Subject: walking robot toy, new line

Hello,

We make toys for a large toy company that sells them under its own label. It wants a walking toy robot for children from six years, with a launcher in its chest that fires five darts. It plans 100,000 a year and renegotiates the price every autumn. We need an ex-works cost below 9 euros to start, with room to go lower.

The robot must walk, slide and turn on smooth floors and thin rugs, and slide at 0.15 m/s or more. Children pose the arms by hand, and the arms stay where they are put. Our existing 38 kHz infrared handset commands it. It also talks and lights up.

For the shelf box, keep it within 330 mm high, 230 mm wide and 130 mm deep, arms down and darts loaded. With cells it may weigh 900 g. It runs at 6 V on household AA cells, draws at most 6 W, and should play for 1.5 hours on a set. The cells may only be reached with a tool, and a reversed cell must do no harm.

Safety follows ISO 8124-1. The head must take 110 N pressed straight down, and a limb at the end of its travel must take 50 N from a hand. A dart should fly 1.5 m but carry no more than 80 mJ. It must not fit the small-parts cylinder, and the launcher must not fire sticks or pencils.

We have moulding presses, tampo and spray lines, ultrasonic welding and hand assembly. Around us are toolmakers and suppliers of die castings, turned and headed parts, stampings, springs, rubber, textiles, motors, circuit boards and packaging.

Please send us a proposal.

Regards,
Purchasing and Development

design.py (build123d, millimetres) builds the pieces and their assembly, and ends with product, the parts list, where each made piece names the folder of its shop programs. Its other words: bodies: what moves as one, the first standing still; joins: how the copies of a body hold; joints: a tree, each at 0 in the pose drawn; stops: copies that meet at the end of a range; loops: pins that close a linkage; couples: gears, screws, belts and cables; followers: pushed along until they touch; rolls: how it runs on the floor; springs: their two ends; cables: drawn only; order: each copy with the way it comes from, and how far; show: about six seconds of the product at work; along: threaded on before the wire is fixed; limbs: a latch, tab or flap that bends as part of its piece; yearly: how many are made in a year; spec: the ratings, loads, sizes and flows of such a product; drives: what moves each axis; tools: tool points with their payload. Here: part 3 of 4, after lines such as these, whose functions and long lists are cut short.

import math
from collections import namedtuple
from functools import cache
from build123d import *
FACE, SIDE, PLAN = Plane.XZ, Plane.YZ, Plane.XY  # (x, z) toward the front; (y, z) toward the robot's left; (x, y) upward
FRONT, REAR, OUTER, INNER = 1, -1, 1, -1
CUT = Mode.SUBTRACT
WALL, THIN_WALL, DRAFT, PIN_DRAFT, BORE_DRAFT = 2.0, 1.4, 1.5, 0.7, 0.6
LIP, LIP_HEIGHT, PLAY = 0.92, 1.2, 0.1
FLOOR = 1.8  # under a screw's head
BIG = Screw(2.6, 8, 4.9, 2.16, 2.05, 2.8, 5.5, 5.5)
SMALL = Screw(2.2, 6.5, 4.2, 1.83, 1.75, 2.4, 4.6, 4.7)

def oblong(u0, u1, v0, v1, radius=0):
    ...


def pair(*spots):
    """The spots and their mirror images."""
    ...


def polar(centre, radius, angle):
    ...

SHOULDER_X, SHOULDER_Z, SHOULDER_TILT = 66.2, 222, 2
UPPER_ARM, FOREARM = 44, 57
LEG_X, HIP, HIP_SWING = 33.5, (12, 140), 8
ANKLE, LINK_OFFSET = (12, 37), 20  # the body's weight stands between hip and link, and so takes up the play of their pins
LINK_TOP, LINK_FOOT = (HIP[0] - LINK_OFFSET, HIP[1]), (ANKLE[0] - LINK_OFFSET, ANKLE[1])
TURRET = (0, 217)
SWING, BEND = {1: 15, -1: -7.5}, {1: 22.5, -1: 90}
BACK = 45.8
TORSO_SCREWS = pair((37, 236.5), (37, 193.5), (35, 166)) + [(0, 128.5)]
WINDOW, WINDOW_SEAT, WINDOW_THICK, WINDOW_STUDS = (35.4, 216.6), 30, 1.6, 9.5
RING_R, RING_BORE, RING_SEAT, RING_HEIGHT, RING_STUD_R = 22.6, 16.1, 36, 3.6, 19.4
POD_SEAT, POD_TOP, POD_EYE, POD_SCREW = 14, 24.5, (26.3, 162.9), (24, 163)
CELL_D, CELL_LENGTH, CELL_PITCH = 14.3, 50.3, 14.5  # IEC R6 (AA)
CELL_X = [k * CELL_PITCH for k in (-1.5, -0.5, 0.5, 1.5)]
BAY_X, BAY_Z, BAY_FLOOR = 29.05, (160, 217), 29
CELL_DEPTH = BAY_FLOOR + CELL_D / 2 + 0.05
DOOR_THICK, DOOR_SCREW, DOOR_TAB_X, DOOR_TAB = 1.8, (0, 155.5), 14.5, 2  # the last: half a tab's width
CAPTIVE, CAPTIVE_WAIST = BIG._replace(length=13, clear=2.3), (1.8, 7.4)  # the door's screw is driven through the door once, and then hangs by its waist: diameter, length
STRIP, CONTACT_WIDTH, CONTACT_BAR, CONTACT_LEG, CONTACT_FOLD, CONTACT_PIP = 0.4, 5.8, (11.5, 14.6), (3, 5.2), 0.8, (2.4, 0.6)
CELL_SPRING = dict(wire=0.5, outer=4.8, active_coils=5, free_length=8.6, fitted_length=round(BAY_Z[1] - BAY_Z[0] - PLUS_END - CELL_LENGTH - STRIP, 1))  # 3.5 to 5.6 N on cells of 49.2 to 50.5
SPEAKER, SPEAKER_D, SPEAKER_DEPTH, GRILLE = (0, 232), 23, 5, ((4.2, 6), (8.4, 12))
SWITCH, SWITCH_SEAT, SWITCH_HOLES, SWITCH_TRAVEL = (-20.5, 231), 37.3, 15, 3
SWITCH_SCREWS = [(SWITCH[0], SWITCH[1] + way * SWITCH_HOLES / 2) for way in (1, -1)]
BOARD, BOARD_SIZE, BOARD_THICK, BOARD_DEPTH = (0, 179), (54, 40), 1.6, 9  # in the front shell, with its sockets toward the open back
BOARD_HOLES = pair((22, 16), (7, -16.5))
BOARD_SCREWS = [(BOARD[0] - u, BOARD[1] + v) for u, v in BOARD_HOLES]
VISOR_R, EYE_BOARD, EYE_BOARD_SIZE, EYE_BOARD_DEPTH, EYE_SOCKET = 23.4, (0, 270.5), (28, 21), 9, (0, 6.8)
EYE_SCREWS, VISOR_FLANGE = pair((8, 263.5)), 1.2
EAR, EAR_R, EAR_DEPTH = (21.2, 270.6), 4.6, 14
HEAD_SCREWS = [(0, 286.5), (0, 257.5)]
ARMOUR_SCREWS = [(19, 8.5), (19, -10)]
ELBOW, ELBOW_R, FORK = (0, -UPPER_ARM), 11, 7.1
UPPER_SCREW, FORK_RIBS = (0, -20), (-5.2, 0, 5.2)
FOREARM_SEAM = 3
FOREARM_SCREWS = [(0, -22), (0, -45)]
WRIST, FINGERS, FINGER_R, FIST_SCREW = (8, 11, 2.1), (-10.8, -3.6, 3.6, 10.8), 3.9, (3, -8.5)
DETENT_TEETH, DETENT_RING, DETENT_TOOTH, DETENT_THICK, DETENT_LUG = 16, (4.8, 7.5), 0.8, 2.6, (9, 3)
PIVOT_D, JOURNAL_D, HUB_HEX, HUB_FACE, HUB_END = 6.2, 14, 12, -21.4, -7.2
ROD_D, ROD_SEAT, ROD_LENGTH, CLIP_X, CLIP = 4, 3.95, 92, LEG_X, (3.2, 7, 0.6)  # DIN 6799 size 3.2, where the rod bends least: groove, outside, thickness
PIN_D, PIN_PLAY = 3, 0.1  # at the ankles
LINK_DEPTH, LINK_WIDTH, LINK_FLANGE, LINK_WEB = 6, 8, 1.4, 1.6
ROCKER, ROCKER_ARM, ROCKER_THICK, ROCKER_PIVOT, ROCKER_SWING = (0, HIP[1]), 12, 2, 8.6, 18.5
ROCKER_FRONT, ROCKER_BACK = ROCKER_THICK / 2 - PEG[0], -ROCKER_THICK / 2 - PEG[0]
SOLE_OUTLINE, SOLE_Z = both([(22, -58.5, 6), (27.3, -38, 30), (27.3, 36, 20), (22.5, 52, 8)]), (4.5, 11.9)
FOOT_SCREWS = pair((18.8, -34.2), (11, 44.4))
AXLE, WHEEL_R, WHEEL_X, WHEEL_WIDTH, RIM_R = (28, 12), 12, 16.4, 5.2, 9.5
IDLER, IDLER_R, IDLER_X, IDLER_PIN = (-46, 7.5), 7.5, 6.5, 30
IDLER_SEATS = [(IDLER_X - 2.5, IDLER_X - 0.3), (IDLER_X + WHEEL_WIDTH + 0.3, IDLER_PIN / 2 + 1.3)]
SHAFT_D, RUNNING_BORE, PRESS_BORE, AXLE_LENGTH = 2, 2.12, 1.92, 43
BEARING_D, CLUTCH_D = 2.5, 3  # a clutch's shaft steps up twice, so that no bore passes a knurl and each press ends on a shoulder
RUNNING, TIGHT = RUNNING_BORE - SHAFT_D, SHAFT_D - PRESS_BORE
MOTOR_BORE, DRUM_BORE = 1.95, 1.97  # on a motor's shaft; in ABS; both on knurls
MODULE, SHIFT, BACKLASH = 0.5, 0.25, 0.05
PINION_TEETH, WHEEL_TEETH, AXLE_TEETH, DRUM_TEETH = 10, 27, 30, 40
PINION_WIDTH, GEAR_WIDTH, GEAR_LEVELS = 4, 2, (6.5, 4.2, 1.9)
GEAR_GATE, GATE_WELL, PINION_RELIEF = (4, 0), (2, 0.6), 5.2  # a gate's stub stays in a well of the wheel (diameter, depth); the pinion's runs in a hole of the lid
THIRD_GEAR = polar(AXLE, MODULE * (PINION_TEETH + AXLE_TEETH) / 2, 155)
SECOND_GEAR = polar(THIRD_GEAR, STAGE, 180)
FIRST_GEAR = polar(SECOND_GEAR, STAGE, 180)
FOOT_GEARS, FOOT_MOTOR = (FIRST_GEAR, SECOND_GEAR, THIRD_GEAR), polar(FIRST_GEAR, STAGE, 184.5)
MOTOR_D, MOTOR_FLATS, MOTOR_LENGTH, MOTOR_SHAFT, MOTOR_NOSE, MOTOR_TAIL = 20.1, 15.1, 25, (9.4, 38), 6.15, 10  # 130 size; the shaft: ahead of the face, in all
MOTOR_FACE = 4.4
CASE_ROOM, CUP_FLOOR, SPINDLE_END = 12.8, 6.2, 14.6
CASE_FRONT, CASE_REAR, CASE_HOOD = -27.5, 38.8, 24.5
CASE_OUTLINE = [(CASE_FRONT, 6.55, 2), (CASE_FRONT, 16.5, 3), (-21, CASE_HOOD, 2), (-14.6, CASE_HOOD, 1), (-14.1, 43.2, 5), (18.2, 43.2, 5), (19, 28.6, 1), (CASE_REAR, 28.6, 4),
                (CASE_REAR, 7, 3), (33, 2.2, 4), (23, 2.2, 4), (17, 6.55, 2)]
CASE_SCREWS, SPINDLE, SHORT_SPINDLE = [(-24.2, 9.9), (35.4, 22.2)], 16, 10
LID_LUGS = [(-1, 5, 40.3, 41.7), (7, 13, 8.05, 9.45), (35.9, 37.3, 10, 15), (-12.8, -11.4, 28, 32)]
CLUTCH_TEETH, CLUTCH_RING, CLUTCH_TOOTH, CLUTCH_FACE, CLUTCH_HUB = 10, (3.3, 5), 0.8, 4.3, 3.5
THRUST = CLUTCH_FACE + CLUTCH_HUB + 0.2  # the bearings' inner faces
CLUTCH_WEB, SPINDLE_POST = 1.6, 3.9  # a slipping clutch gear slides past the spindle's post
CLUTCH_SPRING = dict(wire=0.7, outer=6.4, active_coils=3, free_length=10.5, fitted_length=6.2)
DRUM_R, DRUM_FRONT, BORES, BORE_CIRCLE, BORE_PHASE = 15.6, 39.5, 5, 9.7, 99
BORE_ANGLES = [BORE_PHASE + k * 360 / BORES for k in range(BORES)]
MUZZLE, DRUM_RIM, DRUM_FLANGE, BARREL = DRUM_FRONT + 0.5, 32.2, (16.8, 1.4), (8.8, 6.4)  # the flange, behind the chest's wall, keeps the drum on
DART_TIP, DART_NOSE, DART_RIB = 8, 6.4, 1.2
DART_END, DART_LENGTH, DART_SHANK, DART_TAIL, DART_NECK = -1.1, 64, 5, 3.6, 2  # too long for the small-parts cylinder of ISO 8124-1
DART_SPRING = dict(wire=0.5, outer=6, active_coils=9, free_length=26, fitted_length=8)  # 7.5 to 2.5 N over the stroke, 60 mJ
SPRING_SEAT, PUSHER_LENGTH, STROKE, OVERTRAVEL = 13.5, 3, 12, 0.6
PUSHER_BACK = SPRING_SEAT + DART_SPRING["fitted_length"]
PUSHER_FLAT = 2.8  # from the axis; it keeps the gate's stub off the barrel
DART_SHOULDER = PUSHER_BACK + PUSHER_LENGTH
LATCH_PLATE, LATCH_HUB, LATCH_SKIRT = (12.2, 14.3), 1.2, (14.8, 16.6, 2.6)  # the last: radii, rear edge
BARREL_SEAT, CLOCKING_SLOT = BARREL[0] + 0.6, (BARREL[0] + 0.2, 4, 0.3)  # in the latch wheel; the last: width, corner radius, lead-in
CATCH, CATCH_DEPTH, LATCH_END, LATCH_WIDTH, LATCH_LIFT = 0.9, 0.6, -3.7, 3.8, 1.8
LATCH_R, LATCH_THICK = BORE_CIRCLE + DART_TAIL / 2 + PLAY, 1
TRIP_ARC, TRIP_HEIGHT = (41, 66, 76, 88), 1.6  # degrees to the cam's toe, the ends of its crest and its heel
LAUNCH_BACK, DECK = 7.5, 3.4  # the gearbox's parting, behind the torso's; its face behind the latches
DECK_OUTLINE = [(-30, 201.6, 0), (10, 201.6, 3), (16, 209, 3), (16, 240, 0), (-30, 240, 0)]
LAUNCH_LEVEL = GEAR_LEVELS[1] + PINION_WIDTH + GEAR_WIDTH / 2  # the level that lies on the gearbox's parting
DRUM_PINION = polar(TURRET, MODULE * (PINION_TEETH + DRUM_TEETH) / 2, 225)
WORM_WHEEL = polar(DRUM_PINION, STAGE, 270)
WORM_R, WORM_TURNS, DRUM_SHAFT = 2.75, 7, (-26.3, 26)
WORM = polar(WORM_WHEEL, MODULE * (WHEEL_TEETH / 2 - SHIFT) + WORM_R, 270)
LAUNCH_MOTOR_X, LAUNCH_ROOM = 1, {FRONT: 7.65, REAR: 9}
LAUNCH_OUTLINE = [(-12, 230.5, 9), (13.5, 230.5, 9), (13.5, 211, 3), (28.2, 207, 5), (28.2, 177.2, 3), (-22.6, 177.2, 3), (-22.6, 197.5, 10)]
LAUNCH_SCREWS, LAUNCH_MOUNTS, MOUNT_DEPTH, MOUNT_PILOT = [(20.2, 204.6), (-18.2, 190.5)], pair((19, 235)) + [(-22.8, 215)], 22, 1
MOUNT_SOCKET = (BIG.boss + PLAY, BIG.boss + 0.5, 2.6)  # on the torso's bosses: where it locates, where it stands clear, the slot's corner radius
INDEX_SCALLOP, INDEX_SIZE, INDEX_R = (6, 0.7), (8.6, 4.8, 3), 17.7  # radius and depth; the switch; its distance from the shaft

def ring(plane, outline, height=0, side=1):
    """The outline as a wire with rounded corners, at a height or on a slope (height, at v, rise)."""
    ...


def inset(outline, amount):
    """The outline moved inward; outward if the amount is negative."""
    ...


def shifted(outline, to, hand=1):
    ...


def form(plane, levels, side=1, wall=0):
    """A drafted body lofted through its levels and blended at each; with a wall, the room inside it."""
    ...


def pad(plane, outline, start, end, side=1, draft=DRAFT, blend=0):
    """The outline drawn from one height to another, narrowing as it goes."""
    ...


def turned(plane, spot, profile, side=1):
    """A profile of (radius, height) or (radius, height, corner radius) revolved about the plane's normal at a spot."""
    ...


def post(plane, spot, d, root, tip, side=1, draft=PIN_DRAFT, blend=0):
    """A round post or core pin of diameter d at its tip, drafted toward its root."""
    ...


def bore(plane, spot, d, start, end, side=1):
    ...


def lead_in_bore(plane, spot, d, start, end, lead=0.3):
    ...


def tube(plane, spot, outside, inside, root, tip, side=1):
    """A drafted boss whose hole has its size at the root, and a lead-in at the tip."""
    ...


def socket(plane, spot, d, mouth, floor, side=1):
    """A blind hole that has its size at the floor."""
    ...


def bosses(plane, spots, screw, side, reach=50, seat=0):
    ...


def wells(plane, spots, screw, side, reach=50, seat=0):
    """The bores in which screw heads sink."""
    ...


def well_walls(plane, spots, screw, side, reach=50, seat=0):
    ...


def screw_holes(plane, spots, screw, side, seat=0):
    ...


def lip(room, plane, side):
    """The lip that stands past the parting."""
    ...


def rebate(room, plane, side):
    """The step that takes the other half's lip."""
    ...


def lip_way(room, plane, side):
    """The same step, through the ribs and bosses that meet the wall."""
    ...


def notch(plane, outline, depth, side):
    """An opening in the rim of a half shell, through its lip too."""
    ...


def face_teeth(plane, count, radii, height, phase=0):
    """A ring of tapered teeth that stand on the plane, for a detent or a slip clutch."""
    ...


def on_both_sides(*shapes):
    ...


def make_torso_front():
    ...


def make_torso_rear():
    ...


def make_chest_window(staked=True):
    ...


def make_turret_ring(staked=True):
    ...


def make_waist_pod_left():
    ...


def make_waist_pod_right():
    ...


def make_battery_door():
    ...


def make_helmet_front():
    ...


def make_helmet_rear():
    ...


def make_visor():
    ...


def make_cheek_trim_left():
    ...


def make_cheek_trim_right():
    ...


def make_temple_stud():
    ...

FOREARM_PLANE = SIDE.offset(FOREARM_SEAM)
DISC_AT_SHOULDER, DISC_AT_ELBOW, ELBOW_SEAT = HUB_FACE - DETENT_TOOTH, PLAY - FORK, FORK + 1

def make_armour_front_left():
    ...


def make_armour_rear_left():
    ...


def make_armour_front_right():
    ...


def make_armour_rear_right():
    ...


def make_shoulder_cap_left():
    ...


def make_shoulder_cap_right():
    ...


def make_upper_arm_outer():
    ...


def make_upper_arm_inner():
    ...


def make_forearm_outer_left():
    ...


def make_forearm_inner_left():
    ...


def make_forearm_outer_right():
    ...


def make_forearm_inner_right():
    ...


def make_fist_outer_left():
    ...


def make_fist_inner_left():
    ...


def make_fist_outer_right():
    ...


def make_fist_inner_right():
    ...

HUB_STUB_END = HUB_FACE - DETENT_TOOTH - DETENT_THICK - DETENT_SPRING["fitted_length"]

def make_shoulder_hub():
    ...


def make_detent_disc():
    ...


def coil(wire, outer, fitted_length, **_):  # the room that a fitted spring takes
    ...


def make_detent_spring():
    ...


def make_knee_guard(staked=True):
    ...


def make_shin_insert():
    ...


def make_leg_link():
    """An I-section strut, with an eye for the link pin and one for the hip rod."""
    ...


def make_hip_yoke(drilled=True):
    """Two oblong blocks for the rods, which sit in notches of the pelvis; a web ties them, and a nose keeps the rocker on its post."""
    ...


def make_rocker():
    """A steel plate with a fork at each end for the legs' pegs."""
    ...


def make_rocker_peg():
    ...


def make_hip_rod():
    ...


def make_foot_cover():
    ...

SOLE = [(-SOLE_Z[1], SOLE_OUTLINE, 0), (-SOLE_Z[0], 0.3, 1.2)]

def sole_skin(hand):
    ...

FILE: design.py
def sole(hand):
    low, top = SOLE_Z
    with BuildPart() as part:
        add(sole_skin(hand))
        with BuildPart(mode=CUT):  # all
            add(form(PLAN, SOLE, -1, WALL))
            add(well_walls(PLAN, FOOT_SCREWS, BIG, -1, 0, -top), mode=CUT)
            add(on_both_sides(*(pad(PLAN, oblong(*seat, IDLER[0] - 3, IDLER[0] + 3), low, top - 2, draft=0.7) for seat in IDLER_SEATS)), mode=CUT)
            for x in (-15.2, 15.2):  # beside the gear case
                add(pad(PLAN, oblong(x - 0.8, x + 0.8, 3, 13) if x < 0 else oblong(x - 0.8, x + 0.8, -20, -4), low, top - 2, draft=0.7), mode=CUT)
            add([pad(PLAN, oblong(-5, 5, y, y + 1.5), low, top - 0.4, draft=0.7) for y in (CASE_FRONT - 1.5, CASE_REAR)], mode=CUT)  # ahead of it and behind it
            motor_end = MOTOR_FACE - MOTOR_LENGTH - PLAY
            add(pad(PLAN, oblong(motor_end - 1.5, motor_end + 0.05, FOOT_MOTOR[0] - 5, FOOT_MOTOR[0] + 5), low, top - 1.6, draft=0.7), mode=CUT)  # behind the motor
        add(pad(PLAN, oblong(-IDLER_PIN / 2 - 0.2, IDLER_PIN / 2 + 0.2, IDLER[0] - 1.05, IDLER[0] + 1.05), low + WALL, top, draft=0), mode=CUT)  # the idlers' pin lies here
        openings = [shifted(oblong(IDLER_SEATS[0][1], IDLER_SEATS[1][0], -IDLER_R - 0.7, IDLER_R + 0.7, 0.5), (0, IDLER[0])),
                    shifted(oblong(WHEEL_X - 0.6, WHEEL_X + WHEEL_WIDTH + 1.2, -WHEEL_R - 0.2, WHEEL_R + 0.2, 1), (0, AXLE[0]))]
        add(on_both_sides(*(pad(PLAN, opening, 0, low + WALL, draft=0) for opening in openings)), mode=CUT)
        add(pad(PLAN, oblong(-WHEEL_X, WHEEL_X, AXLE[0] - 11.4, CASE_REAR - 0.2), 0, low + WALL, draft=0), mode=CUT)
        add(screw_holes(PLAN, FOOT_SCREWS, BIG, -1, -top), mode=CUT)
    return part.part


def make_sole_left():
    return sole(1)


def make_sole_right():
    return sole(-1)


# ---------------------------------------------------------------- gearing, wheels and their cases


def gear_face(teeth, shift):
    """The outline of an involute gear of 20 degrees, with a tooth on +x."""
    involute = lambda angle: math.tan(angle) - angle
    pressure, pitch = math.radians(20), MODULE * teeth / 2
    base, tip, root = pitch * math.cos(pressure), pitch + MODULE * (0.95 + shift), pitch - MODULE * (1.25 - shift)
    half = lambda r: math.degrees((math.pi / 2 + 2 * shift * math.tan(pressure) - BACKLASH / MODULE) / teeth + involute(pressure) - involute(math.acos(min(base / r, 1))))
    low = max(base, root + 0.05)
    edges = []
    for k in range(teeth):
        spot = lambda r, way, k=k: polar((0, 0), r, k * 360 / teeth + way * half(r))
        edges += [Edge.make_line(spot(root, -1), spot(low, -1)), Edge.make_three_point_arc(spot(low, -1), spot((low + tip) / 2, -1), spot(tip, -1)),
                  Edge.make_line(spot(tip, -1), spot(tip, 1)),
                  Edge.make_three_point_arc(spot(tip, 1), spot((low + tip) / 2, 1), spot(low, 1)), Edge.make_line(spot(low, 1), spot(root, 1)),
                  Edge.make_line(spot(root, 1), spot(root, -1, k + 1))]
    return Face(Wire(edges))


def make_motor_pinion():
    with BuildPart() as part:
        extrude(gear_face(PINION_TEETH, SHIFT), PINION_WIDTH)
        add(lead_in_bore(PLAN, (0, 0), MOTOR_BORE, 0, PINION_WIDTH), mode=CUT)
    return part.part


def make_compound_gear():
    (well, deep), top = GATE_WELL, PINION_WIDTH + GEAR_WIDTH
    with BuildPart() as part:
        extrude(gear_face(PINION_TEETH, SHIFT), PINION_WIDTH)
        extrude(Pos(0, 0, PINION_WIDTH) * gear_face(WHEEL_TEETH, -SHIFT), GEAR_WIDTH)
        add([lead_in_bore(PLAN, (0, 0), RUNNING_BORE, 0, top), post(PLAN, GEAR_GATE, well, top, top - deep, draft=15)], mode=CUT)
    return part.part


CLUTCH_SEAT = CLUTCH_FACE - CLUTCH_TOOTH - CLUTCH_WEB

def clutch_gear(teeth):
    """Loose on its shaft; a spring presses its face teeth into the clutch plate."""
    web = CLUTCH_SEAT + CLUTCH_WEB
    with BuildPart() as part:
        extrude(Pos(0, 0, CLUTCH_SEAT) * gear_face(teeth, -SHIFT), 2 * CLUTCH_WEB)
        add(bore(PLAN, (0, 0), MODULE * teeth - 4.2, web, web + CLUTCH_WEB), mode=CUT)
        add(post(PLAN, (0, 0), 4.8, CLUTCH_SEAT, CLUTCH_SEAT - 3))
        add(face_teeth(PLAN.offset(web), CLUTCH_TEETH, CLUTCH_RING, CLUTCH_TOOTH, 180 / CLUTCH_TEETH))
        add(lead_in_bore(PLAN, (0, 0), CLUTCH_D + RUNNING, CLUTCH_SEAT - 3, web, 0.1), mode=CUT)
    return part.part


def make_axle_gear():
    return clutch_gear(AXLE_TEETH)


def make_drum_gear():
    return clutch_gear(DRUM_TEETH)


def make_clutch_plate():
    with BuildPart() as part:
        add(turned(PLAN, (0, 0), [(0, 0), (CLUTCH_RING[1] + 0.15, 0), (CLUTCH_RING[1] + 0.15, -1.3), (2.5, -1.3), (2.4, -CLUTCH_HUB), (0, -CLUTCH_HUB)]))
        add(face_teeth(PLAN, CLUTCH_TEETH, CLUTCH_RING, CLUTCH_TOOTH))
        add(lead_in_bore(PLAN, (0, 0), BEARING_D - TIGHT, -CLUTCH_HUB, 0, 0.1), mode=CUT)
    return part.part


def make_clutch_spring():
    return coil(**CLUTCH_SPRING)


def make_worm():
    """One start, right hand, with a thread thin enough to run in a spur wheel."""
    lead, slope = math.pi * MODULE, math.tan(math.radians(20))
    root, tip, thick = WORM_R - 1.2 * MODULE, WORM_R + 0.85 * MODULE, 0.68
    half = lambda r: 180 * (thick - 2 * (r - WORM_R) * slope) / lead
    flank = lambda way: [polar((0, 0), r, way * half(r)) for r in (root + (tip - root) * k / 6 for k in range(7))]
    with BuildPart() as part:
        with BuildSketch() as section:
            with BuildLine():
                Spline(flank(1))
                ThreePointArc(flank(1)[-1], (tip, 0), flank(-1)[-1])
                Spline(flank(-1))
                ThreePointArc(flank(-1)[0], (-root, 0), flank(1)[0])
            make_face()
        turn = Solid.extrude_linear_with_rotation(section.face(), (0, 0, 0), (0, 0, lead / 2), 180)
        add([Pos(0, 0, k * lead / 2) * Rot(0, 0, 180 * k) * turn for k in range(2 * WORM_TURNS)])
        add(bore(PLAN, (0, 0), MOTOR_BORE, 0, WORM_TURNS * lead), mode=CUT)
    return part.part


CLUTCH_DEPTH = -LAUNCH_BACK - LAUNCH_LEVEL
AXLE_STEPS = [(SHAFT_D, -AXLE_LENGTH / 2, -WHEEL_X), (BEARING_D, -WHEEL_X, -CLUTCH_FACE), (CLUTCH_D, -CLUTCH_FACE, CLUTCH_FACE), (BEARING_D, CLUTCH_FACE, WHEEL_X),
              (SHAFT_D, WHEEL_X, AXLE_LENGTH / 2)]  # diameter, from, to
DRUM_STEPS = [(BEARING_D, DRUM_SHAFT[0] - CLUTCH_DEPTH, -CLUTCH_FACE), AXLE_STEPS[2], (BEARING_D, CLUTCH_FACE, LATCH_HUB - CLUTCH_DEPTH),
              (SHAFT_D, LATCH_HUB - CLUTCH_DEPTH, DRUM_SHAFT[1] - CLUTCH_DEPTH)]
SHAFT_POINT = 0.25


def stepped_shaft(steps):
    with BuildPart() as part:
        add([bore(PLAN, (0, 0), *step) for step in steps])
        rims = part.edges().filter_by(GeomType.CIRCLE).sort_by(Axis.Z)
        chamfer([rims[0], rims[-1]], SHAFT_POINT)
    return part.part


def make_axle():
    return stepped_shaft(AXLE_STEPS)


def make_drum_shaft():
    return stepped_shaft(DRUM_STEPS)


def make_wheel():
    with BuildPart() as part:
        add(turned(PLAN, (0, 0), [(0, 0), (RIM_R + 1, 0), (RIM_R + 1, 0.9), (RIM_R + 0.03, 0.9), (RIM_R - 0.03, WHEEL_WIDTH), (RIM_R - 1.4, WHEEL_WIDTH), (RIM_R - 1.5, 1.5),
                                  (2.8, 1.5), (2.7, WHEEL_WIDTH), (0, WHEEL_WIDTH)]))
        add(lead_in_bore(PLAN, (0, 0), PRESS_BORE, 0, WHEEL_WIDTH, 0.1), mode=CUT)
    return part.part


def make_tyre():
    with BuildPart() as part:
        with BuildSketch(PLAN.offset(0.9)):
            Circle(WHEEL_R)
            Circle(RIM_R - 0.25, mode=CUT)  # stretched over the rim
            with PolarLocations(WHEEL_R, 24, 7.5):
                Rectangle(0.8, 0.9, mode=CUT)
        extrude(amount=WHEEL_WIDTH - 0.9)
    return part.part


def make_idler():
    with BuildPart() as part:
        add(turned(PLAN, (0, 0), [(0, 0), (IDLER_R - 0.08, 0, 0.5), (IDLER_R, WHEEL_WIDTH), (IDLER_R - 1.5, WHEEL_WIDTH), (IDLER_R - 1.6, 1.6), (2.6, 1.6), (2.5, WHEEL_WIDTH),
                                  (0, WHEEL_WIDTH)]))
        add(lead_in_bore(PLAN, (0, 0), RUNNING_BORE, 0, WHEEL_WIDTH), mode=CUT)
    return part.part


CASE_OUT = CASE_ROOM + THIN_WALL
CASE = [(-CASE_ROOM, CASE_OUTLINE, 0), (CASE_OUT, 0.26, 0)]


@cache
def gear_case_skin():
    y, z = FOOT_MOTOR
    with BuildPart() as skin:
        add([form(SIDE, CASE, -1), post(SIDE, AXLE, 5, CASE_OUT, WHEEL_X - 0.3, -1)])
        add([socket(SIDE, spot, 1.9, -CASE_OUT, SPINDLE_END - SPINDLE - THIN_WALL) for spot in FOOT_GEARS[1:]], mode=CUT)  # cores out the spindles' posts
        add(post(SIDE, FOOT_MOTOR, MOTOR_D + 2 * PLAY, -CASE_OUT - 1, MOTOR_FACE, draft=0.55) & form(SIDE, [(-CASE_OUT - 1, oblong(y - 12, y + 12, z - MOTOR_FLATS / 2 - 0.24, z + MOTOR_FLATS / 2 + 0.24), 0), (MOTOR_FACE, 0.19, 0)]), mode=CUT)
        add(pad(SIDE, oblong(-18.4, -15, z + 5, CASE_HOOD + 1), -CASE_OUT - 1, -10, draft=0.7), mode=CUT)  # the motor's leads leave here
    return skin.part


def make_gear_case():
    y, z = FOOT_MOTOR
    with BuildPart() as part:
        add(gear_case_skin())
        with BuildPart(mode=CUT):
            add(form(SIDE, CASE, -1, THIN_WALL))
            add(pad(SIDE, oblong(y - 11.8, y + 11.8, 0, z + 9.2, 3), -CASE_OUT, CUP_FLOOR, draft=0.7), mode=CUT)  # round the motor
            add([post(SIDE, spot, SPINDLE_POST, -CASE_OUT, level - 0.2) for spot, level in zip(FOOT_GEARS[1:], GEAR_LEVELS[1:])], mode=CUT)
            add(bosses(SIDE, CASE_SCREWS, SMALL, 1, -CASE_OUT, CASE_ROOM) + [tube(SIDE, spot, 6, PIN_D + 0.05, -CASE_OUT, -LINK_WIDTH / 2 - 0.2) for spot in (ANKLE, LINK_FOOT)], mode=CUT)
            add(post(SIDE, AXLE, 5, -CASE_OUT, -THRUST), mode=CUT)
        add([socket(SIDE, spot, SHAFT_D + 0.02, level, SPINDLE_END - SPINDLE - PLAY) for spot, level in zip(FOOT_GEARS[1:], GEAR_LEVELS[1:])], mode=CUT)
        add(pad(SIDE, oblong(LINK_FOOT[0] - 4.4, LINK_FOOT[0] + 4.4, LINK_FOOT[1] + 2, 46), -CASE_ROOM, LINK_WIDTH / 2 + 0.5, -1, 0.7), mode=CUT)  # the link leaves here
        add([bore(SIDE, FOOT_MOTOR, MOTOR_NOSE + 0.15, MOTOR_FACE, CUP_FLOOR), bore(SIDE, FIRST_GEAR, SHAFT_D + 0.05, MOTOR_FACE, CUP_FLOOR)], mode=CUT)
        add([bore(SIDE, AXLE, BEARING_D + RUNNING, -WHEEL_X, -THRUST), bore(SIDE, ANKLE, PIN_D + PLAY, -CASE_OUT, -CASE_ROOM + 0.5)], mode=CUT)
    return part.part


def make_gear_case_lid():
    with BuildPart() as part:
        add(pad(SIDE, CASE_OUTLINE, CASE_ROOM, CASE_OUT))
        add([post(SIDE, spot, 4.6, CASE_OUT, SPINDLE_END + 1.2) for spot in FOOT_GEARS] + [post(SIDE, AXLE, 5, CASE_OUT, WHEEL_X - 0.3), post(SIDE, AXLE, 5, CASE_ROOM, THRUST)])
        add([tube(SIDE, spot, 6, PIN_D + PLAY, CASE_ROOM, LINK_WIDTH / 2 + 0.2) for spot in (ANKLE, LINK_FOOT)] + [pad(SIDE, oblong(*lug), CASE_ROOM, CASE_ROOM - 1.6, draft=8) for lug in LID_LUGS])
        add([tube(SIDE, spot, 3.8, SHAFT_D + 0.05, CASE_ROOM, level + PINION_WIDTH + GEAR_WIDTH + 0.2) for spot, level in zip(FOOT_GEARS[1:], GEAR_LEVELS[1:])])  # keep the gears in line
        add([bore(SIDE, spot, SHAFT_D + 0.05, CASE_ROOM, SPINDLE_END + 0.1) for spot in FOOT_GEARS], mode=CUT)
        add([bore(SIDE, spot, d, CASE_ROOM, WHEEL_X) for spot, d in [(ANKLE, PIN_D + PLAY), (FOOT_MOTOR, PINION_RELIEF)] + [(spot, SMALL.clear) for spot in CASE_SCREWS]], mode=CUT)
        add(bore(SIDE, AXLE, BEARING_D + RUNNING, THRUST, WHEEL_X), mode=CUT)
    return part.part


# ---------------------------------------------------------------- launcher


def launch_form(side, wall=0):
    with BuildPart() as body:
        add(form(FACE, [(0, LAUNCH_OUTLINE, 0), (LAUNCH_ROOM[side] + WALL, 0.2, 1.2)], side, wall))
        if side == REAR:  # over the clutch
            add(post(FACE, TURRET, 15.6 - 2 * wall, 0, LAUNCH_LEVEL + THRUST + 0.8 * (WALL - wall), side))
        else:
            add(pad(FACE, inset(DECK_OUTLINE, -wall), LAUNCH_FACE + 1, DECK - wall), mode=CUT)
    return body.part


LAUNCH_FACE = LAUNCH_ROOM[FRONT] + WALL
INDEX_SEAT, INDEX_PEGS = LAUNCH_FACE - LAUNCH_BACK, pair((2.6, 3))


def trip_cam():
    toe, rise, fall, heel = TRIP_ARC
    low, high = LATCH_R - 0.3, LATCH_R + LATCH_LIFT
    corners = [(low - 1.5, toe, 0.4), (low, toe, 0.4), ((low + high) / 2, (toe + rise) / 2, 12), (high + 0.05, rise, 5), (high + 0.05, fall, 1), (low, heel, 0.4), (low - 1.5, heel, 0.4),
               (low - 0.6, rise, 8)]
    return pad(FACE, [(*polar(TURRET, radius, angle), r) for radius, angle, r in corners], DECK, DECK + TRIP_HEIGHT, draft=0)


def mount_sockets():
    """The first socket centres the case on the torso's boss, the second, a slot, clocks it, and the third stands clear."""
    (close, clear, radius), (first, second, third), mouth = MOUNT_SOCKET, LAUNCH_MOUNTS, MOUNT_DEPTH + MOUNT_PILOT
    slot = shifted(oblong(-clear / 2, clear / 2, -close / 2, close / 2, radius), second)
    return [socket(FACE, first, close, mouth, MOUNT_DEPTH), pad(FACE, slot, MOUNT_DEPTH, mouth, draft=-BORE_DRAFT), socket(FACE, third, clear, mouth, MOUNT_DEPTH)]


@cache
def launcher_case_skin():
    with BuildPart() as skin:
        add(launch_form(FRONT))
        for x, z in LAUNCH_MOUNTS:
            arm = Pos(x, 0, z) * Rot(0, -math.degrees(math.atan2(TURRET[1] - z, -x)), 0)
            add([post(FACE, (x, z), BIG.well + 2.7, 0, MOUNT_DEPTH + MOUNT_PILOT), arm * pad(FACE, oblong(0, math.dist((x, z), TURRET) - 12, -2, 2), 0, DECK - 0.2, draft=0.7)])
        add(mount_sockets(), mode=CUT)
        add([trip_cam(), post(FACE, TURRET, 5.6, DECK, LAUNCH_BACK + LATCH_HUB - 0.3)])
        add([bore(FACE, (TURRET[0] + u, TURRET[1] - INDEX_R - v), 1.5, LAUNCH_FACE, LAUNCH_FACE + 2.5) for u, v in INDEX_PEGS])
    return skin.part


@cache
def launcher_lid_skin():
    with BuildPart() as skin:
        add(launch_form(REAR))
        add(wells(FACE, LAUNCH_SCREWS, SMALL, REAR), mode=CUT)
    return skin.part


def launcher_half(side):
    room, reach, z = launch_form(side, WALL), LAUNCH_ROOM[side] + 1, WORM[1]
    ends = [level + PINION_WIDTH + GEAR_WIDTH - LAUNCH_LEVEL + 0.2 if side == FRONT else LAUNCH_LEVEL - level + 0.2 for level in GEAR_LEVELS[1:]]  # each gear's own thrust faces
    with BuildPart() as part:
        add(launcher_case_skin() if side == FRONT else launcher_lid_skin())
        with BuildPart(mode=CUT):
            add([room] + ([rebate(room, FACE, side)] if side == REAR else []))
            add((bosses if side == FRONT else well_walls)(FACE, LAUNCH_SCREWS, SMALL, side, reach), mode=CUT)
            add(form(FACE, [(reach, oblong(LAUNCH_MOTOR_X - 1.7, LAUNCH_MOTOR_X + 0.05, z - 10.3, z + 8), 0), (0, 0.12, 0)], side), mode=CUT)  # at the motor's face
            if side == REAR:
                add([pad(FACE, oblong(x - 0.7, x + 0.7, z - 7, z + 7), reach, MOTOR_FLATS / 2 + 0.05, side, 0) for x in (7, 20)], mode=CUT)
        roots = (LAUNCH_ROOM[side], DECK - WALL if side == FRONT else LAUNCH_ROOM[side])
        add([tube(FACE, spot, SPINDLE_POST, SHAFT_D + 0.02, root, end, side) for spot, root, end in zip((WORM_WHEEL, DRUM_PINION), roots, ends)])
        if side == FRONT:
            add([lip(room, FACE, side), post(FACE, TURRET, 5.4, DECK - WALL, THRUST - LAUNCH_LEVEL)])
            add(socket(FACE, WORM_WHEEL, SHAFT_D + 0.02, ends[0], LAUNCH_ROOM[side]), mode=CUT)
            add([post(FACE, spot, BIG.well, 0, MOUNT_DEPTH - FLOOR) for spot in LAUNCH_MOUNTS] + screw_holes(FACE, LAUNCH_MOUNTS, BIG, FRONT, MOUNT_DEPTH - FLOOR), mode=CUT)
        else:
            add([lip_way(room, FACE, side), *screw_holes(FACE, LAUNCH_SCREWS, SMALL, side)], mode=CUT)
        add([bore(FACE, TURRET, BEARING_D + RUNNING, -2, 25, side), bore(SIDE, (0, z), MOTOR_NOSE + 0.12, LAUNCH_MOTOR_X - 2, LAUNCH_MOTOR_X + 1), bore(SIDE, (0, z), MOTOR_TAIL + 0.12, 25, 29)], mode=CUT)
        add(notch(FACE, oblong(25, 29, z - 8.6, z + 8.6), 1.6, side), mode=CUT)  # for the motor's tags
    return part.part


def make_launcher_case():
    return launcher_half(FRONT)


def make_launcher_lid():
    return launcher_half(REAR)


BORE_SPOTS = [polar((0, 0), BORE_CIRCLE, angle) for angle in BORE_ANGLES]
AT_BORES = [Rot(0, -angle, 0) for angle in BORE_ANGLES]  # each turns +x onto a bore
DRUM = Pos(TURRET[0], 0, TURRET[1])


def muzzles():
    """From the drum's face to the pushers' stops: holes that pass the darts' tails, with crossed slots that guide the ribs of their shanks."""
    floor, reach, half = DART_SHOULDER + STROKE, DART_SHANK / 2 + PLAY, DART_RIB / 2 + PLAY
    slots = [oblong(BORE_CIRCLE - u, BORE_CIRCLE + u, -v, v) for u, v in ((reach, half), (half, reach))]
    return ([socket(FACE, spot, DART_TAIL + 0.2, MUZZLE, floor) for spot in BORE_SPOTS]
            + [place * pad(FACE, slot, floor, MUZZLE, draft=-BORE_DRAFT) for place in AT_BORES for slot in slots])


@cache
def drum_skin():
    flange, thick = DRUM_FLANGE
    with BuildPart() as skin:
        add(turned(FACE, (0, 0), [(0, DRUM_RIM), (flange, DRUM_RIM), (flange, DRUM_RIM + thick), (DRUM_R, DRUM_RIM + thick), (DRUM_R - 0.1, DRUM_FRONT, 0.8), (0, DRUM_FRONT)]))
        add([post(FACE, spot, 7.2, DRUM_FRONT, MUZZLE, draft=10) for spot in BORE_SPOTS] + [post(FACE, (0, 0), 4, DRUM_FRONT, DRUM_FRONT + 0.9, draft=5, blend=0.5)])
        add(muzzles(), mode=CUT)
    return skin.part


def make_drum():
    """Five barrels, each narrowed at the muzzle to stop its pusher."""
    (outside, inside), under = BARREL, DRUM_FRONT - 1.8
    with BuildPart() as part:
        add(drum_skin())
        with BuildPart(mode=CUT):  # all
            add(post(FACE, (0, 0), 2 * DRUM_R - 2.9, DRUM_RIM, under, draft=1))
            add([place * pad(FACE, oblong(BORE_CIRCLE, DRUM_R, -3.8, 3.8), under, DRUM_RIM, draft=1) for place in AT_BORES], mode=CUT)
        add([post(FACE, spot, outside, under, SPRING_SEAT, draft=0.65) for spot in BORE_SPOTS] + [post(FACE, (0, 0), 4.2, under, LATCH_PLATE[1], draft=0.65)])
        add([post(FACE, spot, inside, SPRING_SEAT, DART_SHOULDER + STROKE, draft=0.65) for spot in BORE_SPOTS] + muzzles(), mode=CUT)
        mouth, r = LATCH_PLATE[1], DRUM_BORE / 2
        add(turned(FACE, (0, 0), [(0, mouth), (r + 0.3, mouth), (r + 0.06, mouth + 0.3), (r, mouth + 5.5), (r, DRUM_SHAFT[1] + 0.3), (0, DRUM_SHAFT[1] + 0.3)]), mode=CUT)
    return part.part


def latch_slot():
    """The space that a latch and its dart's tail take, between drafted sides."""
    return pad(FACE, oblong(BORE_CIRCLE - DART_TAIL, LATCH_R + 2, -LATCH_WIDTH / 2, LATCH_WIDTH / 2), LATCH_PLATE[0], LATCH_END - 1, draft=0.52)


def tail_hole_outline():
    half = LATCH_WIDTH / 2
    return [(BORE_CIRCLE - half, -half, 1.8), (LATCH_R + 0.05, -half, 0), (LATCH_R + 0.05, half, 0), (BORE_CIRCLE - half, half, 1.8)]


def barrel_seats():
    """The shaft centres the drum, and the first seat, a radial slot, clocks it; the other four stand clear of their barrels."""
    (width, radius, lead), front = CLOCKING_SLOT, LATCH_PLATE[1]
    outline = oblong(BORE_CIRCLE - BARREL_SEAT / 2, BORE_CIRCLE + BARREL_SEAT / 2, -width / 2, width / 2, radius)
    slot = form(FACE, [(SPRING_SEAT, outline, 0), (front - lead, 0, 0), (front, -lead, 0)])
    clear = bore(FACE, (BORE_CIRCLE, 0), BARREL_SEAT, SPRING_SEAT, front)
    return [DRUM * place * (clear if k else slot) for k, place in enumerate(AT_BORES)]


def make_latch_wheel():
    """Closes the barrels and seats their springs. Five sprung fingers each hook a dart's knob; the skirt's scallops work the index switch."""
    (rear, front), (inner, outer, edge), (scallop, deep) = LATCH_PLATE, LATCH_SKIRT, INDEX_SCALLOP
    hook = BORE_CIRCLE + DART_TAIL / 2 - CATCH_DEPTH
    section = [(LATCH_R + 0.05, rear), (LATCH_R - 0.05, CATCH + 1.9), (hook, CATCH + 0.4), (hook, CATCH), (LATCH_R - 0.05, CATCH), (LATCH_R + 0.01, LATCH_END),
               (LATCH_R + LATCH_THICK - 0.08, LATCH_END), (LATCH_R + LATCH_THICK + 0.07, rear)]
    finger = pad(PLAN, [(r, -d, 0) for r, d in section], -LATCH_WIDTH, LATCH_WIDTH, draft=0) & latch_slot()
    with BuildPart() as part:
        add(turned(FACE, TURRET, [(0, front), (outer + 0.1, front), (outer - 0.02, edge), (inner + 0.1, edge), (inner, rear), (2.6, rear), (2.5, LATCH_HUB), (0, LATCH_HUB)]))
        add([post(FACE, polar(TURRET, outer - deep + scallop, 270 + k * 360 / BORES), 2 * scallop - 0.05, edge, edge + 4, draft=0.52) for k in range(BORES)], mode=CUT)
        add(barrel_seats() + [DRUM * place * pad(FACE, tail_hole_outline(), rear, SPRING_SEAT, draft=0) for place in AT_BORES], mode=CUT)
        add([DRUM * place * finger for place in AT_BORES])
        add(lead_in_bore(FACE, TURRET, PRESS_BORE, LATCH_HUB, front, 0.1), mode=CUT)
    return part.part


def make_pusher():
    """A ring, wider inside than a muzzle's round hole: the ends of a dart's ribs push it back, and only the dart's knob keeps it there."""
    with BuildPart() as part:
        add(bore(PLAN, (0, 0), BARREL[1] - 0.1, 0, PUSHER_LENGTH))
        add(lead_in_bore(PLAN, (0, 0), DART_TAIL + 0.4, 0, PUSHER_LENGTH, 0.1), mode=CUT)
        split(bisect_by=Plane.YZ.offset(PUSHER_FLAT), keep=Keep.BOTTOM)
    return part.part


def make_dart_spring():
    return coil(**DART_SPRING)


def make_dart():
    """A round nose, four fins and a collar; behind them, a ribbed shank and a tail with a knob."""
    collar, tip, tail, shank, nose = MUZZLE + OVERTRAVEL, DART_END + DART_LENGTH, DART_TAIL / 2, DART_SHANK / 2, DART_NOSE / 2
    with BuildPart() as part:
        add(turned(FACE, (0, 0), [(0, DART_END), (tail / 2, DART_END, 0.5), (tail, CATCH - 1.2), (tail, CATCH), (DART_NECK / 2, CATCH), (DART_NECK / 2, CATCH + 1.6), (tail, CATCH + 3),
                                  (tail, DART_SHOULDER), (shank, DART_SHOULDER), (shank, collar), (DART_TIP / 2, collar), (DART_TIP / 2, collar + 5, 10), (nose, tip, 3), (0, tip)]))
        for start, end in ((DART_SHOULDER - PLAY, collar + PLAY), (collar + DART_RIB, tip - 3.4)):  # the shank is ribbed from end to end, to pass the muzzle's slots
            add(on_both_sides(*(pad(PLAN, oblong(DART_RIB / 2 - 0.07, DART_TIP, -end, -start), DART_TIP / 2 + 0.5, DART_RIB / 2, way, 1) for way in (1, -1))), mode=CUT)
    return part.part


# ---------------------------------------------------------------- electrics


def contact_outline(spots):
    """A blade with a leg for each cell; a bar over the plus ribs joins two."""
    (width, length), half, (low, high) = CONTACT_LEG, CONTACT_WIDTH / 2, CONTACT_BAR
    blades = [[(x - half, 0, 0.5), (x - width / 2, 0, 0.4), (x - width / 2, -length, 0.8), (x + width / 2, -length, 0.8), (x + width / 2, 0, 0.4), (x + half, 0, 0.5)] for x in spots]
    arch = [(spots[0] + half, low, 0.5), (spots[1] - half, low, 0.5), *blades[1]] if len(spots) > 1 else []
    return [(spots[-1] + half, high, 1), (spots[0] - half, high, 1), *blades[0], *arch]


TAG_HOLE, CONTACT_MIDDLE = (-3.7, 1.5), CELL_DEPTH - BAY_FLOOR  # y, diameter; y of the cell's axis


def contact(spots, folded):
    """Each blade has a pip, which meets a plus pole or centres a spring, and a leg that is folded over behind the bay's floor."""
    top, high = CONTACT_PIP
    pip = lambda x, base: turned(PLAN, (x, CONTACT_MIDDLE), [(0, base), (top / 2 + high, base), (top / 2, base + high), (0, base + high)])
    with BuildPart() as part:
        with BuildSketch():
            add(Face(ring(PLAN, contact_outline(spots))))
            with Locations(*((x, TAG_HOLE[0]) for x in spots)):
                Circle(TAG_HOLE[1] / 2, mode=CUT)
        extrude(amount=STRIP)
        add([pip(x, STRIP) for x in spots])
        add([pip(x, 0) for x in spots], mode=CUT)
        if folded:
            start, allowance = CONTACT_FOLD - FLOOR - 0.05, math.pi / 2 * (CONTACT_FOLD + STRIP / 2)
            hinge = Axis((0, start, STRIP + CONTACT_FOLD), (-1, 0, 0))
            ends = split(bisect_by=FACE.offset(allowance - start), keep=Keep.TOP, mode=Mode.PRIVATE).solids()
            split(bisect_by=FACE.offset(-start), keep=Keep.BOTTOM)
            revolve(part.faces().group_by(Axis.Y)[0], hinge, 90)
            add([(Pos(0, allowance) * end).rotate(hinge, 90) for end in ends])
    return part.part


BRIDGE_SPOTS, TERMINAL_SPOTS = (-CELL_PITCH / 2, CELL_PITCH / 2), (0,)


def make_bridge_contact(folded=True):
    return contact(BRIDGE_SPOTS, folded)


def make_end_contact(folded=True):
    return contact(TERMINAL_SPOTS, folded)


def make_cell_spring():
    return coil(**CELL_SPRING)


def board(size, holes, screw):
    with BuildPart() as part:
        with BuildSketch():
            RectangleRounded(*size, 2)
            with Locations(*holes):
                Circle(screw.clear / 2, mode=CUT)
        extrude(amount=BOARD_THICK)
    return part.part


EYE_HOLES = [(x - EYE_BOARD[0], z - EYE_BOARD[1]) for x, z in EYE_SCREWS]


def make_main_board():
    return board(BOARD_SIZE, BOARD_HOLES, SMALL)


def make_eye_board():
    return board(EYE_BOARD_SIZE, EYE_HOLES, BIG)


# ---------------------------------------------------------------- bought parts


def tapping_screw(screw, washer=0, waist=None):
    r, head, high = screw.d / 2, screw.head / 2, screw.high
    with BuildPart() as part:
        add(turned(PLAN, (0, 0), [(0, -screw.length), (0.2 * r, -screw.length), (r, 1.6 * r - screw.length), (r, 0), (head, 0), (head, 0.58 * high), (0.67 * head, high), (0, high)]))
        if waist:
            add(turned(PLAN, (0, 0), [(waist[0] / 2, 0), (screw.d, 0), (screw.d, -waist[1]), (waist[0] / 2, -waist[1])]), mode=CUT)
        if washer:
            add(bore(PLAN, (0, 0), washer, 0, 0.7))
        with BuildSketch(PLAN.offset(high)):
            Rectangle(screw.d, 0.6)
            Rectangle(0.6, screw.d)
        extrude(amount=-high / 2, mode=CUT)
    return part.part


def dowel(d, length, along=Align.MIN):
    with BuildPart() as part:
        Cylinder(d / 2, length, align=(Align.CENTER, Align.CENTER, along))
        chamfer(part.edges().filter_by(GeomType.CIRCLE), 0.1 * d)
    return part.part


def make_clip():
    groove, outside, thick = CLIP
    with BuildPart() as part:
        with BuildSketch():
            Circle(outside / 2)
            Circle(groove / 2, mode=CUT)
            with Locations((outside / 2, 0)):
                Rectangle(outside, 0.85 * groove, mode=CUT)
        extrude(amount=thick)
    return part.part


def make_motor_can():
    with BuildPart() as part:
        with BuildSketch():
            Circle(MOTOR_D / 2)
            Rectangle(MOTOR_D, MOTOR_FLATS, mode=Mode.INTERSECT)
        extrude(amount=-MOTOR_LENGTH)
        add([bore(PLAN, (0, 0), MOTOR_NOSE, 0, 1.6), bore(PLAN, (0, 0), MOTOR_TAIL, -MOTOR_LENGTH - 2, -MOTOR_LENGTH)])
        add([pad(PLAN, oblong(x - 0.2, x + 0.2, -1, 1), -MOTOR_LENGTH - 2, -MOTOR_LENGTH, draft=0) for x in (-7.5, 7.5)])  # solder tags
        add(bore(PLAN, (0, 0), SHAFT_D + 0.04, -MOTOR_LENGTH - 2, 1.6), mode=CUT)
    return part.part


def make_motor_shaft():
    ahead, length = MOTOR_SHAFT
    return stepped_shaft([(SHAFT_D, ahead - length, ahead)])


def make_cell():
    r = CELL_D / 2
    with BuildPart() as part:
        add(turned(PLAN, (0, 0), [(0, 0), (r - 0.4, 0), (r, 0.5), (r, CELL_LENGTH - 1.7), (r - 0.4, CELL_LENGTH - 1.2), (2.55, CELL_LENGTH - 1.2), (2.55, CELL_LENGTH),
                                  (0, CELL_LENGTH)]))
    return part.part


def make_lamp():
    with BuildPart() as part:
        add(turned(PLAN, (0, 0), [(0, 0), (1.9, 0), (1.9, 1), (1.5, 1), (1.5, 5.16, 1.4), (0, 5.16)]))
        add([pad(PLAN, oblong(x - 0.25, x + 0.25, -0.25, 0.25), -4, 0, draft=0) for x in (-1.25, 1.25)])
    return part.part


def make_speaker():
    r = SPEAKER_D / 2
    with BuildPart() as part:
        add(turned(PLAN, (0, 0), [(0, 0.8), (r - 1.2, 0.8), (r - 1.2, 0), (r, 0), (r, 2.6), (6.5, 3), (6.5, SPEAKER_DEPTH), (0, SPEAKER_DEPTH)]))
    return part.part


def make_switch_body():
    with BuildPart() as part:
        with BuildSketch():
            Rectangle(19.6, 5.6)
            with Locations(*pair((SWITCH_HOLES / 2, 0))):
                Circle(SMALL.clear / 2, mode=CUT)
        extrude(amount=-0.5)
        add([pad(PLAN, oblong(-5.2, 5.2, -2.8, 2.8), -4.6, 0, draft=0)] + [pad(PLAN, oblong(x - 0.2, x + 0.2, -0.8, 0.8), -6, -4.6, draft=0) for x in (-3, 0, 3)])
        add(pad(PLAN, oblong(-1.52 - SWITCH_TRAVEL / 2, 1.52 + SWITCH_TRAVEL / 2, -1.55, 1.55), -2, 0, draft=0), mode=CUT)
    return part.part


def make_switch_knob():
    with BuildPart() as part:
        add(pad(PLAN, oblong(-1.5, 1.5, -1.5, 1.5), -1.95, 11, draft=0))
    return part.part


def make_index_switch():
    width, length, high = INDEX_SIZE
    with BuildPart() as part:
        add(pad(FACE, oblong(-width / 2, width / 2, 0, length), 0, high, draft=0))
        add([bore(FACE, spot, 1.55, 0, high) for spot in INDEX_PEGS] + [bore(PLAN, (0, -high / 2), 1.66, 0, 3)], mode=CUT)
    return part.part


def make_index_plunger():
    with BuildPart() as part:
        add(turned(PLAN, (0, 0), [(0, 0), (0.8, 0, 0.35), (0.8, 3.8), (0, 3.8)]))
    return part.part


# ---------------------------------------------------------------- places

HANDS = {1: "left", -1: "right"}
X, Y, Z = (1, 0, 0), (0, 1, 0), (0, 0, 1)


def seat(plane, spot, height, side=1, hand=1, turn=0):
    """Where a piece stands whose z runs along the plane's normal; hand -1 mirrors the place."""
    flip = lambda v: (hand * v.X, v.Y, v.Z)
    return Plane(flip(plane.from_local_coords((*spot, side * height))), x_dir=flip(plane.x_dir), z_dir=flip(plane.z_dir * side)).location * Rot(0, 0, turn)


def way(place, direction):
    return list((Location((0, 0, 0), place.orientation) * Pos(*direction)).position)


def meshed(driver, driver_teeth, driver_turn, centre, teeth):
    """The angle at which a gear's teeth fall into its driver's."""
    line = math.degrees(math.atan2(centre[1] - driver[1], centre[0] - driver[0]))
    return line + 180 + 180 / teeth + (line - driver_turn) * driver_teeth / teeth


SOCKET = {hand: Pos(hand * SHOULDER_X, 0, SHOULDER_Z) * Rot(0, -hand * SHOULDER_TILT, 0) for hand in HANDS}
ARM = {hand: SOCKET[hand] * Rot(-SWING[hand], 0, 0) for hand in HANDS}
FORE = {hand: ARM[hand] * Pos(0, *ELBOW) * Rot(-BEND[hand], 0, 0) for hand in HANDS}
HAND = {hand: FORE[hand] * Pos(hand * FOREARM_SEAM, 0, -FOREARM) for hand in HANDS}
LEG = {hand: Pos(hand * LEG_X, 0, 0) for hand in HANDS}
ABOUT = {1: Rot(0, 0, 0), -1: Rot(0, 0, 180)}  # turns a shared piece round for the right side
GEARBOX, LAUNCH = Pos(0, LAUNCH_BACK, 0), FACE.offset(CLUTCH_DEPTH)
INDEX = DRUM * Pos(0, -INDEX_SEAT, 0) * Rot(0, 180, 0)

THIRD_TURN = meshed(AXLE, AXLE_TEETH, 0, THIRD_GEAR, PINION_TEETH)
SECOND_TURN = meshed(THIRD_GEAR, WHEEL_TEETH, THIRD_TURN, SECOND_GEAR, PINION_TEETH)
FIRST_TURN = meshed(SECOND_GEAR, WHEEL_TEETH, SECOND_TURN, FIRST_GEAR, PINION_TEETH)
MOTOR_TURN = meshed(FIRST_GEAR, WHEEL_TEETH, FIRST_TURN, FOOT_MOTOR, PINION_TEETH)
DRUM_PINION_TURN = meshed(TURRET, DRUM_TEETH, 0, DRUM_PINION, PINION_TEETH)
WORM_WHEEL_TURN = meshed(DRUM_PINION, WHEEL_TEETH, DRUM_PINION_TURN, WORM_WHEEL, PINION_TEETH)
WORM_START = LAUNCH_MOTOR_X - 2.2
WORM_GAP_X = WORM_WHEEL[0] + MODULE * WHEEL_TEETH / 2 * math.radians((WORM_WHEEL_TURN - 270) % (360 / WHEEL_TEETH) - 180 / WHEEL_TEETH)
WORM_TURN = 180 - 360 * (WORM_START - WORM_GAP_X) / (math.pi * MODULE)

FOOT_MOTORS = [LEG[hand] * seat(SIDE, FOOT_MOTOR, MOTOR_FACE) for hand in HANDS]
LAUNCH_MOTOR = seat(SIDE, (LAUNCH_BACK, WORM[1]), -LAUNCH_MOTOR_X, -1, turn=90)
CLUTCHES = [LEG[hand] * seat(SIDE, AXLE, 0) for hand in HANDS] + [seat(LAUNCH, TURRET, 0)]
WHEELS = [LEG[hand] * seat(SIDE, AXLE, WHEEL_X, side) for hand in HANDS for side in (1, -1)]
BAY_END = {end: Plane((0, BAY_FLOOR, BAY_Z[end]), x_dir=(1 - 2 * end, 0, 0), z_dir=(0, 0, 1 - 2 * end)).location for end in (0, 1)}
MINUS_ENDS = [BAY_END[k % 2] * Pos(-x if k % 2 else x, CONTACT_MIDDLE, STRIP) for k, x in enumerate(CELL_X)]
POWER_SWITCH = seat(FACE, SWITCH, SWITCH_SEAT, REAR, turn=90)

if __name__ == "__main__":
    big, small, washer_head = tapping_screw(BIG), tapping_screw(SMALL), tapping_screw(BIG, 9)
    window, stud, dart, cell, lamp = make_chest_window(), make_temple_stud(), make_dart(), make_cell(), make_lamp()
    bridge, terminal, can, rotor = make_bridge_contact(), make_end_contact(), make_motor_can(), make_motor_shaft()

    upper_outer, upper_inner, hub, disc, detent_spring = make_upper_arm_outer(), make_upper_arm_inner(), make_shoulder_hub(), make_detent_disc(), make_detent_spring()
    guard, insert, link, rod, clip, peg = make_knee_guard(), make_shin_insert(), make_leg_link(), make_hip_rod(), make_clip(), make_rocker_peg()
    cover, case, lid, pinion, gear, axle_gear = make_foot_cover(), make_gear_case(), make_gear_case_lid(), make_motor_pinion(), make_compound_gear(), make_axle_gear()
    plate, clutch_spring, axle, wheel, tyre, idler = make_clutch_plate(), make_clutch_spring(), make_axle(), make_wheel(), make_tyre(), make_idler()
    short_spindle, spindle, ankle_pin, link_pin = dowel(SHAFT_D, SHORT_SPINDLE), dowel(SHAFT_D, SPINDLE), dowel(PIN_D, 40), dowel(PIN_D, 24)
    idler_pin, cell_spring, pusher, dart_spring = dowel(SHAFT_D, IDLER_PIN), make_cell_spring(), make_pusher(), make_dart_spring()
    assembly = Compound(children=[
        Location() * make_torso_front(),  # Torso front-1
        Location() * make_torso_rear(),  # Torso rear-1
        *[seat(FACE, spot, FLOOR, REAR) * big for spot in TORSO_SCREWS],  # Torso screw
        Pos(WINDOW[0], -WINDOW_SEAT, WINDOW[1]) * window,  # Chest window-1
        Pos(-WINDOW[0], -WINDOW_SEAT, WINDOW[1]) * Rot(0, 180, 0) * window,  # Chest window-2
        *[seat(FACE, spot, WINDOW_SEAT - 5.4) * lamp for spot in pair(WINDOW)],  # Chest lamp
        DRUM * Pos(0, -RING_SEAT, 0) * make_turret_ring(),  # Turret ring-1
        Location() * make_waist_pod_left(),  # Waist pod left-1
        Location() * make_waist_pod_right(),  # Waist pod right-1
        *[seat(FACE, spot, WALL - POD_SEAT, REAR) * big for spot in pair(POD_SCREW)],  # Pod screw
        Location() * make_battery_door(),  # Battery door-1
        seat(FACE, DOOR_SCREW, BACK, REAR) * tapping_screw(CAPTIVE, waist=CAPTIVE_WAIST),  # Door screw-1
        *[place * Pos(0, 0, CELL_SPRING["fitted_length"]) * cell for place in MINUS_ENDS],  # Cell
        *[place * cell_spring for place in MINUS_ENDS],  # Cell spring
        *[BAY_END[end] * Pos(x, 0, 0) * bridge for end, x in ((0, -CELL_PITCH), (1, 0), (0, CELL_PITCH))],  # Bridge contact
        *[BAY_END[1] * Pos(-x, 0, 0) * terminal for x in (CELL_X[0], CELL_X[-1])],  # End contact
        seat(FACE, SPEAKER, WALL - BACK) * make_speaker(),  # Speaker-1
        POWER_SWITCH * make_switch_body(),  # Power switch-1
        POWER_SWITCH * Pos(-SWITCH_TRAVEL / 2, 0, 0) * make_switch_knob(),  # Power switch knob-1
        *[seat(FACE, spot, 0.5 - SWITCH_SEAT) * small for spot in SWITCH_SCREWS],  # Switch screw
        seat(FACE, BOARD, -BOARD_DEPTH, REAR, turn=180) * make_main_board(),  # Main board-1
        *[seat(FACE, spot, BOARD_THICK - BOARD_DEPTH, REAR) * small for spot in BOARD_SCREWS],  # Board screw
        Location() * make_helmet_front(),  # Helmet front-1
        Location() * make_helmet_rear(),  # Helmet rear-1
        *[seat(FACE, spot, FLOOR, REAR) * small for spot in HEAD_SCREWS],  # Head screw
        Location() * make_visor(),  # Visor-1
        seat(FACE, EYE_BOARD, EYE_BOARD_DEPTH) * make_eye_board(),  # Eye board-1
        *[seat(FACE, spot, -EYE_BOARD_DEPTH, REAR) * big for spot in EYE_SCREWS],  # Visor screw
        Location() * make_cheek_trim_left(),  # Cheek trim left-1
        Location() * make_cheek_trim_right(),  # Cheek trim right-1
        *[Pos(x, -EAR_DEPTH, z) * stud for x, z in pair(EAR)],  # Temple stud
        GEARBOX * make_launcher_case(),  # Launcher case-1
        GEARBOX * make_launcher_lid(),  # Launcher lid-1
        *[GEARBOX * seat(FACE, spot, FLOOR, REAR) * small for spot in LAUNCH_SCREWS],  # Launcher screw
        *[GEARBOX * seat(FACE, spot, FLOOR - MOUNT_DEPTH, REAR) * big for spot in LAUNCH_MOUNTS],  # Mount screw
        GEARBOX * seat(FACE, WORM_WHEEL, PLAY - LAUNCH_ROOM[REAR]) * spindle,  # Launcher spindle-1
        LAUNCH_MOTOR * Pos(0, 0, LAUNCH_MOTOR_X - WORM_START) * Rot(0, 0, WORM_TURN) * make_worm(),  # Worm-1
        CLUTCHES[2] * make_drum_shaft(),  # Drum shaft-1
        CLUTCHES[2] * make_drum_gear(),  # Drum gear-1
        Location() * make_latch_wheel(),  # Latch wheel-1
        DRUM * make_drum(),  # Drum-1
        *[DRUM * seat(FACE, spot, SPRING_SEAT) * dart_spring for spot in BORE_SPOTS],  # Dart spring
        *[DRUM * seat(FACE, spot, PUSHER_BACK) * pusher for spot in BORE_SPOTS],  # Pusher
        *[DRUM * place * Pos(BORE_CIRCLE, 0, 0) * dart for place in AT_BORES],  # Dart
        INDEX * Pos(0, 0, INDEX_R) * make_index_switch(),  # Index switch-1
        INDEX * Pos(0, -INDEX_SIZE[2] / 2, LATCH_SKIRT[1] - INDEX_SCALLOP[1] + 0.02) * make_index_plunger(),  # Index plunger-1
        ARM[1] * make_armour_front_left(),  # Armour front left-1
        ARM[1] * make_armour_rear_left(),  # Armour rear left-1
        ARM[-1] * make_armour_front_right(),  # Armour front right-1
        ARM[-1] * make_armour_rear_right(),  # Armour rear right-1
        *[ARM[hand] * seat(FACE, spot, FLOOR, REAR, hand) * big for hand in HANDS for spot in ARMOUR_SCREWS],  # Armour screw
        ARM[1] * make_shoulder_cap_left(),  # Shoulder cap left-1
        ARM[-1] * make_shoulder_cap_right(),  # Shoulder cap right-1
        *[ARM[hand] * ABOUT[hand] * upper_outer for hand in HANDS],  # Upper arm outer
        *[ARM[hand] * ABOUT[hand] * upper_inner for hand in HANDS],  # Upper arm inner
        *[ARM[hand] * seat(SIDE, spot, height + FLOOR, OUTER, hand) * big for hand in HANDS for spot, height in ((UPPER_SCREW, 0), (ELBOW, ELBOW_SEAT))],  # Upper arm screw
        *[ARM[hand] * Rot(60, 0, 0) * ABOUT[hand] * hub for hand in HANDS],  # Shoulder hub
        *[ARM[hand] * seat(SIDE, (0, 0), HUB_END + FLOOR, OUTER, hand) * big for hand in HANDS],  # Hub screw
        *[ARM[hand] * seat(SIDE, (0, 0), -HUB_STUB_END, INNER, hand) * washer_head for hand in HANDS],  # Spring screw
        *[SOCKET[hand] * seat(SIDE, (0, 0), DISC_AT_SHOULDER, OUTER, hand, 90) * disc for hand in HANDS],  # Detent disc
        *[FORE[hand] * seat(SIDE, (0, 0), -DISC_AT_ELBOW, INNER, hand, 90) * disc for hand in HANDS],  # Detent disc
        *[SOCKET[hand] * seat(SIDE, (0, 0), HUB_STUB_END, OUTER, hand) * detent_spring for hand in HANDS],  # Detent spring
        *[FORE[hand] * seat(SIDE, (0, 0), DISC_AT_ELBOW + DETENT_THICK, OUTER, hand) * detent_spring for hand in HANDS],  # Detent spring
        FORE[1] * make_forearm_outer_left(),  # Forearm outer left-1
        FORE[1] * make_forearm_inner_left(),  # Forearm inner left-1
        FORE[-1] * make_forearm_outer_right(),  # Forearm outer right-1
        FORE[-1] * make_forearm_inner_right(),  # Forearm inner right-1
        *[FORE[hand] * seat(FOREARM_PLANE, spot, FLOOR, INNER, hand) * big for hand in HANDS for spot in FOREARM_SCREWS],  # Forearm screw
        HAND[1] * make_fist_outer_left(),  # Fist outer left-1
        HAND[1] * make_fist_inner_left(),  # Fist inner left-1
        HAND[-1] * make_fist_outer_right(),  # Fist outer right-1
        HAND[-1] * make_fist_inner_right(),  # Fist inner right-1
        *[HAND[hand] * seat(SIDE, FIST_SCREW, FLOOR, INNER, hand) * small for hand in HANDS],  # Fist screw
        Pos(0, 0, HIP[1]) * make_hip_yoke(),  # Hip yoke-1
        seat(FACE, ROCKER, ROCKER_BACK) * make_rocker(),  # Rocker-1
        *[seat(SIDE, spot, 0) * rod for spot in (HIP, LINK_TOP)],  # Hip rod
        *[seat(SIDE, HIP, CLIP_X + 0.02, OUTER, hand, 90 * hand) * clip for hand in HANDS],  # Hip clip
